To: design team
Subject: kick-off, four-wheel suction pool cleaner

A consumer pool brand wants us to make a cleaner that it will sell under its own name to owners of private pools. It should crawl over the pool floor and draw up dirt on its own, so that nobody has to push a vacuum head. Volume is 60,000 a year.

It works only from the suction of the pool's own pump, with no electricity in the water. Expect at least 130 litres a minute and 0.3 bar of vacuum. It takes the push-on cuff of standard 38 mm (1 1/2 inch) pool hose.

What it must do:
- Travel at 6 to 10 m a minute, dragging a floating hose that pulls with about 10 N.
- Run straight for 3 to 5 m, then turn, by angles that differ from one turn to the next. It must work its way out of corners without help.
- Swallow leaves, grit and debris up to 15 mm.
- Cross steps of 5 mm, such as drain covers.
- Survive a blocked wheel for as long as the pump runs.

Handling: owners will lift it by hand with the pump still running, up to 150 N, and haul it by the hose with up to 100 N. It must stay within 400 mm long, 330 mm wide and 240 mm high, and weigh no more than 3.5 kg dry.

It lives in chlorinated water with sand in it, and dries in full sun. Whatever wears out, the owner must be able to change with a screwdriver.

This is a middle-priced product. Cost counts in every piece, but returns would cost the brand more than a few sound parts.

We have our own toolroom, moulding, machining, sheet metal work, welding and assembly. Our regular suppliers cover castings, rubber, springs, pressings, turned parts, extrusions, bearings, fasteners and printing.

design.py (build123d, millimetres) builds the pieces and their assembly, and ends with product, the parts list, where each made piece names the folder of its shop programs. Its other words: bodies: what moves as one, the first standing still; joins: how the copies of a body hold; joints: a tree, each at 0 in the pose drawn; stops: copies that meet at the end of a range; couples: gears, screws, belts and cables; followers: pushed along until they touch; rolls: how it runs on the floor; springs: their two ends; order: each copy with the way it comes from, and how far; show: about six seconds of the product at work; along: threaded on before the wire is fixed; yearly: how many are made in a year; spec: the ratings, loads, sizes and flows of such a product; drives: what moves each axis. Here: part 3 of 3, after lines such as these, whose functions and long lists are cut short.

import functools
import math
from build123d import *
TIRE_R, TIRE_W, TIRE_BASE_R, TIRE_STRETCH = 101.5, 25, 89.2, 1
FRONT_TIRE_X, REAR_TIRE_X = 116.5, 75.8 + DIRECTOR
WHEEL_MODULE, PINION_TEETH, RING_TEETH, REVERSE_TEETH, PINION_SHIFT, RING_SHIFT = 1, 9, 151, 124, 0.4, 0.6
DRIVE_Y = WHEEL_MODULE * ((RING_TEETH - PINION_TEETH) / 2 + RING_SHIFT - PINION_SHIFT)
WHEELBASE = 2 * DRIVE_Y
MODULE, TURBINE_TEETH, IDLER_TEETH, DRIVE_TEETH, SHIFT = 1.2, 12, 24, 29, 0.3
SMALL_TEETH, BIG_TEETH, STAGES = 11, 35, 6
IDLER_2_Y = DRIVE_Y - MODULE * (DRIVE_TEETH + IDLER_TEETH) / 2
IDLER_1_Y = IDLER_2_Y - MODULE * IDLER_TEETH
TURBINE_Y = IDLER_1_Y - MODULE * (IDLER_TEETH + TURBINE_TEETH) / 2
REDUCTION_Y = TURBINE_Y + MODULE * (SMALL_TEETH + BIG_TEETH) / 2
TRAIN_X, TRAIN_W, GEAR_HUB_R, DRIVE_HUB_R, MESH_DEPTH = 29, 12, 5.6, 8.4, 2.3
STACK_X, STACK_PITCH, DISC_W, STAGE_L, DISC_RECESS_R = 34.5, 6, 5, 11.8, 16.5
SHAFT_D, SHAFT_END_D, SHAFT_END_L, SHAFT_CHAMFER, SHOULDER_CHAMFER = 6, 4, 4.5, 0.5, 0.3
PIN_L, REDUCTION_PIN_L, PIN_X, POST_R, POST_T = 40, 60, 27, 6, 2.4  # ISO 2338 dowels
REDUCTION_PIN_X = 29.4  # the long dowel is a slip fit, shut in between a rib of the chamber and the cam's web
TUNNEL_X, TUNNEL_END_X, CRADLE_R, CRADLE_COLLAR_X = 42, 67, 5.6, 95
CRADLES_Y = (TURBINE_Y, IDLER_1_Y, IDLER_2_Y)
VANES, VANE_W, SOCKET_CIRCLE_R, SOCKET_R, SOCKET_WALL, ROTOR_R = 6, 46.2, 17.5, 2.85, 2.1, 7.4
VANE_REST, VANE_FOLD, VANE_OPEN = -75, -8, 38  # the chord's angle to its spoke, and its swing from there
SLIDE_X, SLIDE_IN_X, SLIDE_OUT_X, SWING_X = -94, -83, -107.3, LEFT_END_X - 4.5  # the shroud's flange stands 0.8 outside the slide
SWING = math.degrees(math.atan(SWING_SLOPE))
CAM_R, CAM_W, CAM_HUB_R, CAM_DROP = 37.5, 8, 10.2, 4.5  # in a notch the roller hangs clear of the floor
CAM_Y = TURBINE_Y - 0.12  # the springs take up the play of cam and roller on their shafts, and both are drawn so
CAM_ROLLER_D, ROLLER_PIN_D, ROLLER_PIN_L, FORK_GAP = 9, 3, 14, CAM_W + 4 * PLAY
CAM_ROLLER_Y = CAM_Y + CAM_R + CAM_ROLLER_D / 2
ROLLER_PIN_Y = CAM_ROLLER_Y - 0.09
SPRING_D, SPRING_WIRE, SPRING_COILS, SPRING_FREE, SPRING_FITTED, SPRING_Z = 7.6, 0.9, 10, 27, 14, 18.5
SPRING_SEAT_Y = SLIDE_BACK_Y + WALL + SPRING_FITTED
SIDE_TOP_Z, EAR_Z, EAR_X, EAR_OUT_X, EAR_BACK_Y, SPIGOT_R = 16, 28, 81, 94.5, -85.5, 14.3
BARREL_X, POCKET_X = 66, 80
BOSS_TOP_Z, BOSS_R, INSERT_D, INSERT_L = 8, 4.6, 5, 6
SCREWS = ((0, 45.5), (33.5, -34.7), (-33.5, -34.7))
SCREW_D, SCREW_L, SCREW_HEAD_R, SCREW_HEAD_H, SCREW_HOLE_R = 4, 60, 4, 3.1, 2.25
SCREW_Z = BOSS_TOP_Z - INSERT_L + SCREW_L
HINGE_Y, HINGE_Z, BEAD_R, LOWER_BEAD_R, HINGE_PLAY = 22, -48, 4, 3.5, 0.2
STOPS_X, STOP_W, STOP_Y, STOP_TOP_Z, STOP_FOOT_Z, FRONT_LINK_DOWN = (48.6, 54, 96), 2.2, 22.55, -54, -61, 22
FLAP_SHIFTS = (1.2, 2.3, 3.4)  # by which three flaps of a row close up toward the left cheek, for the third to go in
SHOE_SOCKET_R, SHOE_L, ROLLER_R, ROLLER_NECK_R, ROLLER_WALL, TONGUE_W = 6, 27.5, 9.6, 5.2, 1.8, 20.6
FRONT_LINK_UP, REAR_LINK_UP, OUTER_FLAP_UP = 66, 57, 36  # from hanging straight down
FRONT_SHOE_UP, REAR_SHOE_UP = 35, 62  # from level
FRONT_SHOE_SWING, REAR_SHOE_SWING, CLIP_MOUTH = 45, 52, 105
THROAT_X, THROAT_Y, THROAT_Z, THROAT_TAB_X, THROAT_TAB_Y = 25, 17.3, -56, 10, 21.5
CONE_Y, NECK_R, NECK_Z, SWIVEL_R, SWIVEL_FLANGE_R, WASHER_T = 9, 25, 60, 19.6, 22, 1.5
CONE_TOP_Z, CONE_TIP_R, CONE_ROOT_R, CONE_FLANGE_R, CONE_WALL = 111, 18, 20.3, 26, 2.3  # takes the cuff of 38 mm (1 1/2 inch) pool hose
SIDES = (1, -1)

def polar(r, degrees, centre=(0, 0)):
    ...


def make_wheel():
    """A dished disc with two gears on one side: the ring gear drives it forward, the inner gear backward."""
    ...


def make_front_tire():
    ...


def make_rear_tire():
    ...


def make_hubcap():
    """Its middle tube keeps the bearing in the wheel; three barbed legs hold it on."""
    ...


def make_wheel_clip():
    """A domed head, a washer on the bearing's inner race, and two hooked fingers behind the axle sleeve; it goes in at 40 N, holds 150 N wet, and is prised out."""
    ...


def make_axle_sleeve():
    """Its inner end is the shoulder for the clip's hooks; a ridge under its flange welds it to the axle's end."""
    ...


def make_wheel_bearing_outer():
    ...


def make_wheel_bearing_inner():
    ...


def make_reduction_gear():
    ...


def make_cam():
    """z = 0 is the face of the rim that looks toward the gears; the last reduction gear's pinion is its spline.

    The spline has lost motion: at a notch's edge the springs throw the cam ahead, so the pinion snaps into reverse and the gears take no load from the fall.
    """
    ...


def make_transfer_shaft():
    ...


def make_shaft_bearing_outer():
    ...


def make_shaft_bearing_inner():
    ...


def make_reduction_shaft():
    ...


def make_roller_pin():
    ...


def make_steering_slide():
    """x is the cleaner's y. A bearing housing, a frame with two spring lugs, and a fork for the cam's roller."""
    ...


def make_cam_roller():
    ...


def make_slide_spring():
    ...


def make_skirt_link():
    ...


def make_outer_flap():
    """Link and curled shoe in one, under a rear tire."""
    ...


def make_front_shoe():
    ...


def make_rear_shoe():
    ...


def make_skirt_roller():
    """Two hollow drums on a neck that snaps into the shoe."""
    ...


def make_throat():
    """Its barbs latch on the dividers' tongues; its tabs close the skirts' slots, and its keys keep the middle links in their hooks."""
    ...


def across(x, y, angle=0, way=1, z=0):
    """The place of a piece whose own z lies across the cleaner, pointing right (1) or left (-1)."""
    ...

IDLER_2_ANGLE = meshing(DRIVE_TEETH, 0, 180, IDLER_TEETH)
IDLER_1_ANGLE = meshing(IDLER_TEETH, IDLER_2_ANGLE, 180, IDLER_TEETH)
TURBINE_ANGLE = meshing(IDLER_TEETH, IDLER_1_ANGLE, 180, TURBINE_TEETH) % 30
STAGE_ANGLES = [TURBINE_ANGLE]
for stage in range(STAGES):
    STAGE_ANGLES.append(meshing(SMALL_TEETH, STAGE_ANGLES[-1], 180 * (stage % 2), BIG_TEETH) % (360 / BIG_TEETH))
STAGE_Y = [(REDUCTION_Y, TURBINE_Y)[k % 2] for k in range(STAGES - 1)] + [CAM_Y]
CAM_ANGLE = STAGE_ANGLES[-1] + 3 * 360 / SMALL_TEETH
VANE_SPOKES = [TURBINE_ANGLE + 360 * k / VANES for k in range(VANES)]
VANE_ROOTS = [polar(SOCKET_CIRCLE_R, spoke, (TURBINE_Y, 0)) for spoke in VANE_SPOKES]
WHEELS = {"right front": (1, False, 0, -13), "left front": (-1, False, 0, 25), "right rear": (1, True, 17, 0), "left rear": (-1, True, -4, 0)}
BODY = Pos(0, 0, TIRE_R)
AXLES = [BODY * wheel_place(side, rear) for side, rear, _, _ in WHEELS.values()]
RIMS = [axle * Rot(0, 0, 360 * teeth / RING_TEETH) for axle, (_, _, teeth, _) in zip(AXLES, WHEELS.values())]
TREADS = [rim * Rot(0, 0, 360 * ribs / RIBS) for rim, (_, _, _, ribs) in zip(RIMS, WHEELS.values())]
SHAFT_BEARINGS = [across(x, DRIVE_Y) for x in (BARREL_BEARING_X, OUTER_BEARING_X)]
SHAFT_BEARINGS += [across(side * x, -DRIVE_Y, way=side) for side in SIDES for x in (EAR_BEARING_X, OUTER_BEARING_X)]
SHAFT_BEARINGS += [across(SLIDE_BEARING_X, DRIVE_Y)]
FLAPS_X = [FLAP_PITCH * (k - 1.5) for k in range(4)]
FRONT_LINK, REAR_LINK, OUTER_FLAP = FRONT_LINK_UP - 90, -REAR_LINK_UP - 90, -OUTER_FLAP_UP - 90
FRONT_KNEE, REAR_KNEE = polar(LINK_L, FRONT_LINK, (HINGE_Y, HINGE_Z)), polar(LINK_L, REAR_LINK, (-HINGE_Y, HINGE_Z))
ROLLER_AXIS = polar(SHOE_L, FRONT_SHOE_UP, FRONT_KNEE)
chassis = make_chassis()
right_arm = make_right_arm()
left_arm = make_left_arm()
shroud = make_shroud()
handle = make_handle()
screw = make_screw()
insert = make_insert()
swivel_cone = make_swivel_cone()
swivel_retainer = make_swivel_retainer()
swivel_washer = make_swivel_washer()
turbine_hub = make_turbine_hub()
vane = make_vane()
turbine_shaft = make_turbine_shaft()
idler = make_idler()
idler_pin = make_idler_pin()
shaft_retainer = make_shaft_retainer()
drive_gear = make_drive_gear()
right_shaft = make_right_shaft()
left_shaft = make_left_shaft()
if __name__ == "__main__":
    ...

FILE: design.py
    transfer_shaft = make_transfer_shaft()
    shaft_bearing_outer = make_shaft_bearing_outer()
    shaft_bearing_inner = make_shaft_bearing_inner()
    reduction_gear = make_reduction_gear()
    reduction_shaft = make_reduction_shaft()
    cam = make_cam()
    steering_slide = make_steering_slide()
    cam_roller = make_cam_roller()
    roller_pin = make_roller_pin()
    slide_spring = make_slide_spring()
    wheel = make_wheel()
    front_tire = make_front_tire()
    rear_tire = make_rear_tire()
    hubcap = make_hubcap()
    wheel_bearing_outer = make_wheel_bearing_outer()
    wheel_bearing_inner = make_wheel_bearing_inner()
    axle_sleeve = make_axle_sleeve()
    wheel_clip = make_wheel_clip()
    skirt_link = make_skirt_link()
    front_shoe = make_front_shoe()
    skirt_roller = make_skirt_roller()
    rear_shoe = make_rear_shoe()
    outer_flap = make_outer_flap()
    throat = make_throat()
    assembly = Compound(children=[
        BODY * chassis,  # Chassis-1
        BODY * right_arm,  # Right arm-1
        BODY * left_arm,  # Left arm-1
        BODY * shroud,  # Shroud-1
        BODY * handle,  # Handle-1
        *[BODY * Pos(x, y, SCREW_Z) * screw for x, y in SCREWS],  # Screw
        *[BODY * Pos(x, y, BOSS_TOP_Z) * insert for x, y in SCREWS],  # Insert
        BODY * Pos(0, CONE_Y) * swivel_cone,  # Swivel cone-1
        BODY * Pos(0, CONE_Y) * swivel_retainer,  # Swivel retainer-1
        BODY * Pos(0, CONE_Y) * swivel_washer,  # Swivel washer-1
        across(0, TURBINE_Y, TURBINE_ANGLE) * turbine_hub,  # Turbine hub-1
        *[across(0, y, spoke + VANE_REST, z=z) * vane for spoke, (y, z) in zip(VANE_SPOKES, VANE_ROOTS)],  # Vane
        across(TUNNEL_END_X, TURBINE_Y, way=-1) * turbine_shaft,  # Turbine shaft-1
        across(TRAIN_X, IDLER_1_Y, IDLER_1_ANGLE) * idler,  # Idler-1
        across(TRAIN_X, IDLER_2_Y, IDLER_2_ANGLE) * idler,  # Idler-2
        *[across(PIN_X, y) * idler_pin for y in CRADLES_Y[1:]],  # Idler pin
        BODY * shaft_retainer,  # Shaft retainer-1
        across(TRAIN_X, DRIVE_Y) * drive_gear,  # Drive gear-1
        across(0, DRIVE_Y) * right_shaft,  # Right shaft-1
        across(0, DRIVE_Y) * left_shaft,  # Left shaft-1
        *[across(0, -DRIVE_Y, way=side) * transfer_shaft for side in SIDES],  # Transfer shaft
        *[place * shaft_bearing_outer for place in SHAFT_BEARINGS],  # Shaft bearing outer
        *[place * shaft_bearing_inner for place in SHAFT_BEARINGS],  # Shaft bearing inner
        *[across(-STACK_X - k * STACK_PITCH, STAGE_Y[k], STAGE_ANGLES[k + 1], -1) * reduction_gear for k in range(STAGES)],  # Reduction gear
        across(-REDUCTION_PIN_X, REDUCTION_Y, way=-1) * reduction_shaft,  # Reduction shaft-1
        across(SLIDE_X + CAM_W / 2, CAM_Y, CAM_ANGLE, -1) * cam,  # Cam-1
        across(SLIDE_X, 0) * steering_slide,  # Steering slide-1
        across(SLIDE_X, CAM_ROLLER_Y) * cam_roller,  # Cam roller-1
        across(SLIDE_X - ROLLER_PIN_L / 2, ROLLER_PIN_Y) * roller_pin,  # Roller pin-1
        *[BODY * Pos(SLIDE_X, SPRING_SEAT_Y, up * SPRING_Z) * Rot(90, 0, 0) * slide_spring for up in SIDES],  # Slide spring
        *[rim * wheel for rim in RIMS],  # Wheel
        *[tread * front_tire for tread in TREADS[:2]],  # Front tire
        *[tread * rear_tire for tread in TREADS[2:]],  # Rear tire
        *[rim * hubcap for rim in RIMS],  # Hubcap
        *[rim * wheel_bearing_outer for rim in RIMS],  # Wheel bearing outer
        *[axle * wheel_bearing_inner for axle in AXLES],  # Wheel bearing inner
        *[axle * axle_sleeve for axle in AXLES],  # Axle sleeve
        *[axle * wheel_clip for axle in AXLES],  # Wheel clip
        *[across(x, HINGE_Y, FRONT_LINK, z=HINGE_Z) * skirt_link for x in FLAPS_X],  # Skirt link
        across(FLAPS_X[1], -HINGE_Y, REAR_LINK, -1, HINGE_Z) * skirt_link,  # Skirt link-5
        across(FLAPS_X[2], -HINGE_Y, REAR_LINK, -1, HINGE_Z) * skirt_link,  # Skirt link-6
        *[across(x, FRONT_KNEE[0], FRONT_SHOE_UP, z=FRONT_KNEE[1]) * front_shoe for x in FLAPS_X],  # Front shoe
        *[across(x, ROLLER_AXIS[0], z=ROLLER_AXIS[1]) * skirt_roller for x in FLAPS_X],  # Skirt roller
        *[across(x, REAR_KNEE[0], 180 - REAR_SHOE_UP, -1, REAR_KNEE[1]) * rear_shoe for x in FLAPS_X[1:3]],  # Rear shoe
        *[across(x, -HINGE_Y, OUTER_FLAP, -1, HINGE_Z) * outer_flap for x in FLAPS_X[::3]],  # Outer flap
        BODY * throat,  # Throat-1
    ])


def copies(piece, *numbers):
    return [f"{piece}-{n}" for n in numbers]


def made(name, material, finish, **more):
    return {name: {"folder": name.lower().replace(" ", "_"), "material": material, "finish": finish, **more}}


def hinge(name, x, y, z=0, on="chassis", axis=(1, 0, 0), **more):
    """A joint that moves the body of the same name."""
    return {"name": name, "type": "hinge", "on": on, "moves": name, "at": [x, y, TIRE_R + z], "axis": list(axis), **more}


def mesh(follows, drive, ratio, follower, driver):
    return {"follows": follows, "drive": drive, "ratio": ratio, "between": [follower, driver]}


def put(names, way=None, travel=0, path=None):
    names = [names] if isinstance(names, str) else names
    return {"put": names, **({"path": path} if path else {"from": list(way), "travel": travel} if way else {})}


def group(name, *steps):
    return {"group": name, "steps": list(steps)}


def shaft_bearing(n):
    return [f"Shaft bearing outer-{n}", f"Shaft bearing inner-{n}"]


def wheel_steps(n, name):
    side, rear, _, _ = WHEELS[name]
    way = -side if rear else side
    out = (way, 0, 0)
    return [
        group(f"{name} wheel", put(f"Wheel-{n}"), put([f"Wheel bearing outer-{n}", f"Wheel bearing inner-{n}"], out, 30), put(TIRES[n - 1], out, 30), put(f"Hubcap-{n}", out, 20)),
        put(f"@{name} wheel", path=[[way * 30, 0, 0], [0, -200, 0]] if rear else [[way * 60, 0, 0]]),
        put(f"Wheel clip-{n}", out, 30),
    ]


def row_steps(side, flaps):
    """Each flap enters its slot at the open middle and slides outward; the last goes in while the two on its left are closed up."""
    steps = []
    for k in (0, 3, 1, 2):
        link, *others = flaps[k]
        name, last = link.lower().replace("-", " "), k == 2
        ways = [(RIGHT, 55), ((0, *polar(1, FRONT_SHOE_UP + CLIP_MOUTH)), 25)]
        if others:
            steps.append(group(name, put(link), *(put(piece, *way) for piece, way in zip(others, ways))))
        steps.append(put(f"@{name}" if others else link, path=[[-FLAP_SHIFTS[k] if last else -FLAPS_X[k], 0, 0], [0, side * 2, -60]]))
        if last:
            steps[-1]["aside"] = {piece: [-shift, 0, 0] for flap, shift in zip(flaps[:2], FLAP_SHIFTS) for piece in flap}
    return steps


UP, DOWN, RIGHT, LEFT = (0, 0, 1), (0, 0, -1), (1, 0, 0), (-1, 0, 0)
BLACK, WHITE, BLUE, IVORY, NATURAL = "#151515 plastic", "#e9e8f0 plastic", "#0f4fb0 plastic", "#efe3c4 plastic", "#f2f2ee plastic"
ACETAL, GLASS_PBT = "acetal (POM)", "PBT-GF30"
# The wheel bearing is a maker's special with an eight-sided bore; each shaft bearing is two of size 6901, drawn as one
WHEEL_BEARING = {"bought": "double-row ball bearing 13 AF x 30 x 22, acetal races, 316 balls", "material": ACETAL, "finish": NATURAL}
SHAFT_BEARING = {"bought": "ball bearing 12 x 24 x 12, acetal races, 316 balls", "material": ACETAL, "finish": NATURAL}
STAINLESS = {"material": "stainless steel 316", "finish": "stainless steel"}
TIRES = copies("Front tire", 1, 2) + copies("Rear tire", 1, 2)
FINAL_RATIO = PINION_TEETH / RING_TEETH
FLAPS = {  # place, row, swing, and the two pieces that meet when it hangs free
    **{f"skirt link {n}": (x, 1, [FRONT_LINK_DOWN - FRONT_LINK_UP, 2], [f"Skirt link-{n}", "Chassis-1"]) for n, x in enumerate(FLAPS_X, 1)},
    "skirt link 5": (FLAPS_X[1], -1, [-46, 11], ["Skirt link-5", "Throat-1"]),
    "skirt link 6": (FLAPS_X[2], -1, [-46, 11], ["Skirt link-6", "Throat-1"]),
    "outer flap 1": (FLAPS_X[0], -1, [-43, 6], ["Outer flap-1", "Chassis-1"]),
    "outer flap 2": (FLAPS_X[3], -1, [-43, 6], ["Outer flap-2", "Chassis-1"]),
}
# 12.5 rpm at the wheels takes about 2 l/s, half of which slips past the vanes; the torque is an estimate, for 7 kPa across them
# Stalled, the vanes take 17 of the pump's 30 kPa and the throat most of the rest: 134 N on one tooth of a blocked wheel, or 25 MPa
TURBINE_RPM, TURBINE_TORQUE, STALL_TORQUE = 510, 0.1, 0.25
SHOW_TURN, ROLLER_RATIO = 8100, -TURBINE_TEETH / DRIVE_TEETH * FINAL_RATIO * TIRE_R / ROLLER_R

product = {
    "name": "Four-wheel suction pool cleaner",
    "yearly": 60000,
    "pieces": {
        **made("Chassis", "ABS", BLACK),
        **made("Right arm", "ASA", WHITE),
        **made("Left arm", "ASA", WHITE),
        **made("Shroud", "ASA", WHITE),
        **made("Handle", "ASA", BLUE),
        **made("Swivel cone", ACETAL, NATURAL),
        **made("Swivel retainer", ACETAL, NATURAL),
        **made("Swivel washer", ACETAL, BLUE),
        **made("Turbine hub", ACETAL, IVORY),
        **made("Vane", ACETAL, IVORY),
        **made("Turbine shaft", "stainless steel 316", "stainless steel"),
        **made("Idler", ACETAL, NATURAL),
        **made("Shaft retainer", ACETAL, IVORY),
        **made("Drive gear", ACETAL, NATURAL),
        **made("Right shaft", GLASS_PBT, BLACK),
        **made("Left shaft", GLASS_PBT, BLACK),
        **made("Transfer shaft", GLASS_PBT, BLACK),
        **made("Reduction gear", ACETAL, NATURAL),
        **made("Cam", ACETAL, NATURAL),
        **made("Steering slide", ACETAL, NATURAL),
        **made("Cam roller", ACETAL, NATURAL),
        **made("Slide spring", "stainless steel 316", "stainless steel"),
        **made("Wheel", "ABS", BLACK),
        **made("Front tire", "TPU", "#0b5fc4 rubber"),
        **made("Rear tire", "TPU", "#0b5fc4 rubber"),
        **made("Hubcap", "ASA", WHITE),
        **made("Axle sleeve", "ABS", "#b3261e plastic"),
        **made("Wheel clip", ACETAL, WHITE),
        **made("Skirt link", ACETAL, BLACK),
        **made("Front shoe", ACETAL, BLACK),
        **made("Skirt roller", ACETAL, BLACK),
        **made("Rear shoe", ACETAL, BLACK),
        **made("Outer flap", ACETAL, BLACK),
        **made("Throat", "ABS", BLACK),
        "Screw": {"bought": f"pan head screw DIN 7985, M4 x {SCREW_L}, A4, with nylon locking patch", **STAINLESS, "grams": 5.5,
                  "threads": [{"male": True, "d": SCREW_D, "pitch": 0.7, "from": [0, 0, 0], "to": [0, 0, -SCREW_L]}]},
        "Insert": {"bought": f"INSERT M4x{INSERT_L}"},
        "Idler pin": {"bought": f"ISO2338 {SHAFT_D}x{PIN_L}", **STAINLESS},
        "Reduction shaft": {"bought": f"ISO2338 {SHAFT_D}x{REDUCTION_PIN_L}", **STAINLESS},
        "Roller pin": {"bought": f"pin {ROLLER_PIN_D} x {ROLLER_PIN_L}, knurled at one end, A4", **STAINLESS, "grams": 0.8},
        "Wheel bearing outer": {**WHEEL_BEARING, "grams": 12},
        "Wheel bearing inner": {**WHEEL_BEARING, "grams": 10},
        "Shaft bearing outer": {**SHAFT_BEARING, "grams": 3},
        "Shaft bearing inner": {**SHAFT_BEARING, "grams": 3},
    },
    "bodies": {
        "chassis": ["Chassis-1"],
        "turbine": ["Turbine hub-1"],
        **{f"vane {n}": [f"Vane-{n}"] for n in range(1, VANES + 1)},
        "idler 1": ["Idler-1"],
        "idler 2": ["Idler-2"],
        "right shaft": ["Drive gear-1", "Right shaft-1", *copies("Shaft bearing inner", 1, 2)],
        "right transfer shaft": ["Transfer shaft-1", *copies("Shaft bearing inner", 3, 4)],
        "left transfer shaft": ["Transfer shaft-2", *copies("Shaft bearing inner", 5, 6)],
        "steering slide": ["Steering slide-1", "Roller pin-1", "Shaft bearing outer-7"],
        "cam roller": ["Cam roller-1"],
        "left shaft": ["Left shaft-1", "Shaft bearing inner-7"],
        **{f"reduction {n}": [f"Reduction gear-{n}"] for n in range(1, STAGES)},
        f"reduction {STAGES}": [f"Reduction gear-{STAGES}", "Cam-1"],
        **{f"{name} wheel": [f"Wheel-{n}", f"Hubcap-{n}", f"Wheel bearing outer-{n}", TIRES[n - 1]] for n, name in enumerate(WHEELS, 1)},
        **{f"skirt link {n}": [f"Skirt link-{n}"] for n in range(1, 7)},
        **{f"front shoe {n}": [f"Front shoe-{n}"] for n in range(1, 5)},
        **{f"skirt roller {n}": [f"Skirt roller-{n}"] for n in range(1, 5)},
        **{f"rear shoe {n}": [f"Rear shoe-{n}"] for n in (1, 2)},
        **{f"outer flap {n}": [f"Outer flap-{n}"] for n in (1, 2)},
        "swivel": ["Swivel cone-1", "Swivel retainer-1"],
    },
    "joins": [
        *[[arm, "Chassis-1", "weld"] for arm in ("Right arm-1", "Left arm-1")],  # ultrasonic
        *[[f"Insert-{n}", "Chassis-1", "press"] for n in (1, 2, 3)],  # knurled and set hot
        # The shaft bearings are only a light push fit; shoulders and the shroud's flanges keep them in
        *[[f"Shaft bearing outer-{n}", "Chassis-1", "press"] for n in range(1, 7)],
        ["Shaft bearing outer-7", "Steering slide-1", "press"],
        *[[f"Shaft bearing inner-{n}", shaft, "press"] for n, shaft in enumerate(["Right shaft-1"] * 2 + ["Transfer shaft-1"] * 2 + ["Transfer shaft-2"] * 2 + ["Left shaft-1"], 1)],
        ["Roller pin-1", "Steering slide-1", "press"],
        ["Shaft retainer-1", "Chassis-1", "press"],  # a light push fit, kept down by a rib of the shroud
        ["Swivel retainer-1", "Swivel cone-1", "snap"],
        ["Throat-1", "Chassis-1", "snap"],
        *[[f"Skirt roller-{n}", f"Front shoe-{n}", "snap"] for n in range(1, 5)],
        *[[f"Front shoe-{n}", f"Skirt link-{n}", "snap"] for n in range(1, 5)],
        *[[f"Rear shoe-{n}", f"Skirt link-{n + 4}", "snap"] for n in (1, 2)],
        *[[f"Axle sleeve-{n}", axle, "weld"] for n, axle in enumerate(("Chassis-1", "Chassis-1", "Right arm-1", "Left arm-1"), 1)],  # ultrasonic
        *[[f"Wheel clip-{n}", f"Axle sleeve-{n}", "snap"] for n in range(1, 5)],
        *[[f"Hubcap-{n}", f"Wheel-{n}", "snap"] for n in range(1, 5)],
        *[[f"Wheel bearing outer-{n}", f"Wheel-{n}", "press"] for n in range(1, 5)],
        *[[tire_name, f"Wheel-{n}", "press"] for n, tire_name in enumerate(TIRES, 1)],  # stretched over the rim's keys
    ],
    "joints": [
        hinge("turbine", 0, TURBINE_Y),
        # A vane has 46 degrees between its socket's lips, and less where the chamber's wall folds it; no range is given
        *[hinge(f"vane {n}", 0, y, z, "turbine", slack=True) for n, (y, z) in enumerate(VANE_ROOTS, 1)],
        hinge("idler 1", TRAIN_X, IDLER_1_Y),
        hinge("idler 2", TRAIN_X, IDLER_2_Y),
        hinge("right shaft", BARREL_X, DRIVE_Y),
        # The slide has no pivot of its own: it runs between its pocket's floor and the shroud's flange, and swings with the left shaft about the spline
        hinge("steering slide", SWING_X, DRIVE_Y, axis=UP, range=[0, SWING]),
        hinge("cam roller", SLIDE_X, CAM_ROLLER_Y, on="steering slide"),
        hinge("left shaft", SLIDE_X, DRIVE_Y, on="steering slide"),
        hinge("right transfer shaft", EAR_OUT_X, -DRIVE_Y),
        hinge("left transfer shaft", -EAR_OUT_X, -DRIVE_Y),
        *[hinge(f"{name} wheel", side * (REAR_TIRE_X if rear else FRONT_TIRE_X), -WHEELBASE * rear) for name, (side, rear, _, _) in WHEELS.items()],
        *[hinge(f"reduction {k + 1}", -STACK_X - k * STACK_PITCH, STAGE_Y[k]) for k in range(STAGES)],
        *[hinge(name, x, side * HINGE_Y, HINGE_Z, axis=(side, 0, 0), range=swing, slack=True, lifted=True) for name, (x, side, swing, _) in FLAPS.items()],
        # A front shoe drops 45 degrees, until its socket's lip meets the link; no range is given
        *[hinge(f"front shoe {n}", x, *FRONT_KNEE, f"skirt link {n}", slack=True) for n, x in enumerate(FLAPS_X, 1)],
        *[hinge(f"skirt roller {n}", x, *ROLLER_AXIS, f"front shoe {n}") for n, x in enumerate(FLAPS_X, 1)],
        *[hinge(f"rear shoe {n}", x, *REAR_KNEE, f"skirt link {n + 4}", LEFT, range=[-REAR_SHOE_SWING, 0], slack=True) for n, x in enumerate(FLAPS_X[1:3], 1)],
        hinge("swivel", 0, CONE_Y, NECK_Z, axis=UP),
    ],
    "stops": [
        {"joint": "steering slide", "at": SWING, "between": ["Steering slide-1", "Chassis-1"]},
        *[{"joint": name, "at": swing[0], "between": pair} for name, (_, _, swing, pair) in FLAPS.items()],
        *[{"joint": f"rear shoe {n}", "at": -REAR_SHOE_SWING, "between": [f"Rear shoe-{n}", f"Skirt link-{n + 4}"]} for n in (1, 2)],
    ],
    "couples": [
        mesh("idler 1", "turbine", -TURBINE_TEETH / IDLER_TEETH, "Idler-1", "Turbine hub-1"),
        mesh("idler 2", "idler 1", -1, "Idler-2", "Idler-1"),
        mesh("right shaft", "idler 2", -IDLER_TEETH / DRIVE_TEETH, "Drive gear-1", "Idler-2"),
        mesh("left shaft", "right shaft", 1, "Left shaft-1", "Drive gear-1"),  # a loose spline, not a pair of gears
        mesh("right front wheel", "right shaft", FINAL_RATIO, "Wheel-1", "Right shaft-1"),
        # This holds on the cam's lobes; in a notch the pinion drives the inner gear, and the ratio is -9/124
        mesh("left front wheel", "left shaft", FINAL_RATIO, "Wheel-2", "Left shaft-1"),
        *[mesh(f"{side} transfer shaft", f"{side} front wheel", 1 / FINAL_RATIO, f"Transfer shaft-{n}", f"Wheel-{n}") for n, side in enumerate(("right", "left"), 1)],
        *[mesh(f"{side} rear wheel", f"{side} transfer shaft", FINAL_RATIO, f"Wheel-{n + 2}", f"Transfer shaft-{n}") for n, side in enumerate(("right", "left"), 1)],
        mesh("reduction 1", "turbine", -SMALL_TEETH / BIG_TEETH, "Reduction gear-1", "Turbine hub-1"),
        *[mesh(f"reduction {n + 1}", f"reduction {n}", -SMALL_TEETH / BIG_TEETH, f"Reduction gear-{n + 1}", f"Reduction gear-{n}") for n in range(1, STAGES)],
    ],
    "followers": [{"joint": "steering slide", "between": ["Cam roller-1", "Cam-1"], "toward": 1}],
    "springs": [{"copy": f"Slide spring-{n}", "from": ["chassis", [SLIDE_X, SPRING_SEAT_Y, TIRE_R + up * SPRING_Z]],
                 "to": ["steering slide", [SLIDE_X, SPRING_SEAT_Y - SPRING_FITTED, TIRE_R + up * SPRING_Z]]} for n, up in enumerate(SIDES, 1)],
    # The motor is the water turbine: the hub with its vanes, in the chamber that chassis and shroud form. The peak is its stall
    "drives": [{"joint": "turbine", "by": ["Chassis-1", "Turbine hub-1"], "rated": TURBINE_TORQUE, "peak": STALL_TORQUE, "speed": 6 * TURBINE_RPM}],
    "rolls": {"along": [0, 1, 0], "wheels": [["right rear wheel", "Rear tire-1"], ["left rear wheel", "Rear tire-2"]], "driven_by": "right rear wheel"},
    "order": [
        put("Chassis-1"),
        put(copies("Insert", 1, 2, 3), UP, 30),
        # All welds come before the gears, and each rear sleeve goes into its arm while that is still loose
        put("Axle sleeve-1", RIGHT, 15),
        put("Axle sleeve-2", LEFT, 15),
        group("right arm", put("Right arm-1"), put("Axle sleeve-3", LEFT, 15)),
        group("left arm", put("Left arm-1"), put("Axle sleeve-4", RIGHT, 15)),
        put("@right arm", RIGHT, 80),
        put("@left arm", LEFT, 80),
        # The hub lies in the chamber's notches. One hand then holds each gear in turn, while the other pushes its shaft on into it
        group("turbine", put("Turbine hub-1"), put(copies("Vane", *range(1, VANES + 1)), RIGHT, 70)),
        put("@turbine", UP, 70),
        *[step for n in (1, 2) for step in (put(f"Idler-{n}", path=[[0, MESH_DEPTH, 0], [0, 0, 50]]), put(f"Idler pin-{n}", RIGHT, 110))],
        put("Drive gear-1", path=[[0, MESH_DEPTH, 0], [0, 0, 50]]),
        group("right shaft", put("Right shaft-1"), put(shaft_bearing(1), LEFT, 45), put(shaft_bearing(2), RIGHT, 40)),
        put("@right shaft", RIGHT, 90),
        # The slide goes in before the cam, its springs held down by two blades in the pocket's slots, and rests on its stop
        group("slide", put("Steering slide-1"), put(shaft_bearing(7), RIGHT, 25), put("Left shaft-1", RIGHT, 50), put("Cam roller-1", (0, -1, 0), 15),
              put("Roller pin-1", RIGHT, 20), put(copies("Slide spring", 1, 2), (0, 1, 0), 20)),
        put("@slide", LEFT, 180),
        *[put(f"Reduction gear-{n}", path=[[0, MESH_DEPTH, 0], [0, 0, 60]]) for n in (5, 3, 1)],
        put("Reduction shaft-1", LEFT, 110),
        *[put(f"Reduction gear-{n}", path=[[0, -MESH_DEPTH, 0], [0, 0, 60]]) for n in (2, 4)],
        # With a notch toward the roller, the cam goes in and comes out free of the springs
        group("cam", put(f"Reduction gear-{STAGES}"), put("Cam-1", LEFT, 15)),
        put("@cam", path=[[0, -MESH_DEPTH, 0], [0, 0, 80]]),
        put("Turbine shaft-1", RIGHT, 250),
        put("Shaft retainer-1", UP, 40),
        *[step for n, out in ((1, RIGHT), (2, LEFT)) for step in (
            group(f"transfer shaft {n}", put(f"Transfer shaft-{n}"), put(shaft_bearing(2 * n + 1), (-out[0], 0, 0), 35), put(shaft_bearing(2 * n + 2), out, 40)),
            put(f"@transfer shaft {n}", out, 70))],
        group("shroud", put("Shroud-1"), put("Swivel washer-1", UP, 50), put("Swivel cone-1", UP, 50), put("Swivel retainer-1", DOWN, 80)),
        put("@shroud", UP, 80),
        put("Screw-1", UP, 70),
        put("Handle-1", UP, 90),
        put(copies("Screw", 2, 3), UP, 70),
        *[step for n, name in enumerate(WHEELS, 1) for step in wheel_steps(n, name)],
        *row_steps(1, [[f"Skirt link-{n}", f"Front shoe-{n}", f"Skirt roller-{n}"] for n in range(1, 5)]),
        *row_steps(-1, [["Outer flap-1"], ["Skirt link-5", "Rear shoe-1"], ["Skirt link-6", "Rear shoe-2"], ["Outer flap-2"]]),
        put("Throat-1", DOWN, 60),
    ],
    "show": [
        {"move": {**{f"skirt link {n}": -40 for n in range(1, 7)}, **{f"front shoe {n}": -18 for n in range(1, 5)},
                  **{f"outer flap {n}": -40 for n in (1, 2)}, **{f"rear shoe {n}": -50 for n in (1, 2)}, **{f"vane {n}": 30 for n in (1, 2, 3)}}, "seconds": 1},
        {"move": {f"vane {n}": 0 for n in (1, 2, 3)}, "seconds": 0.5},
        {"move": {"turbine": SHOW_TURN, "swivel": 180, **{f"skirt roller {n}": round(ROLLER_RATIO * SHOW_TURN) for n in range(1, 5)}}, "seconds": 5, "steady": True},
    ],
    "spec": {
        "grams": 2900,
        # Lifted out by the grip while the pump runs, dragged by the hose, and a stalled turbine
        "loads": [{"on": "Handle-1", "newtons": 150, "way": list(UP), "at": [0, -88, 200]},
                  {"on": "Swivel cone-1", "newtons": 100, "way": list(UP)}, {"joint": "turbine", "newton_metres": STALL_TORQUE}],
        # The 0.3 bar is the pump's vacuum at the cone, not a pressure
        "flows": [{"of": "water", "bar": 0.3, "in": [0, 0, TIRE_R + THROAT_Z + 3], "out": [0, CONE_Y, TIRE_R + CONE_TOP_Z - 3], "bore": 15}],
    },
}
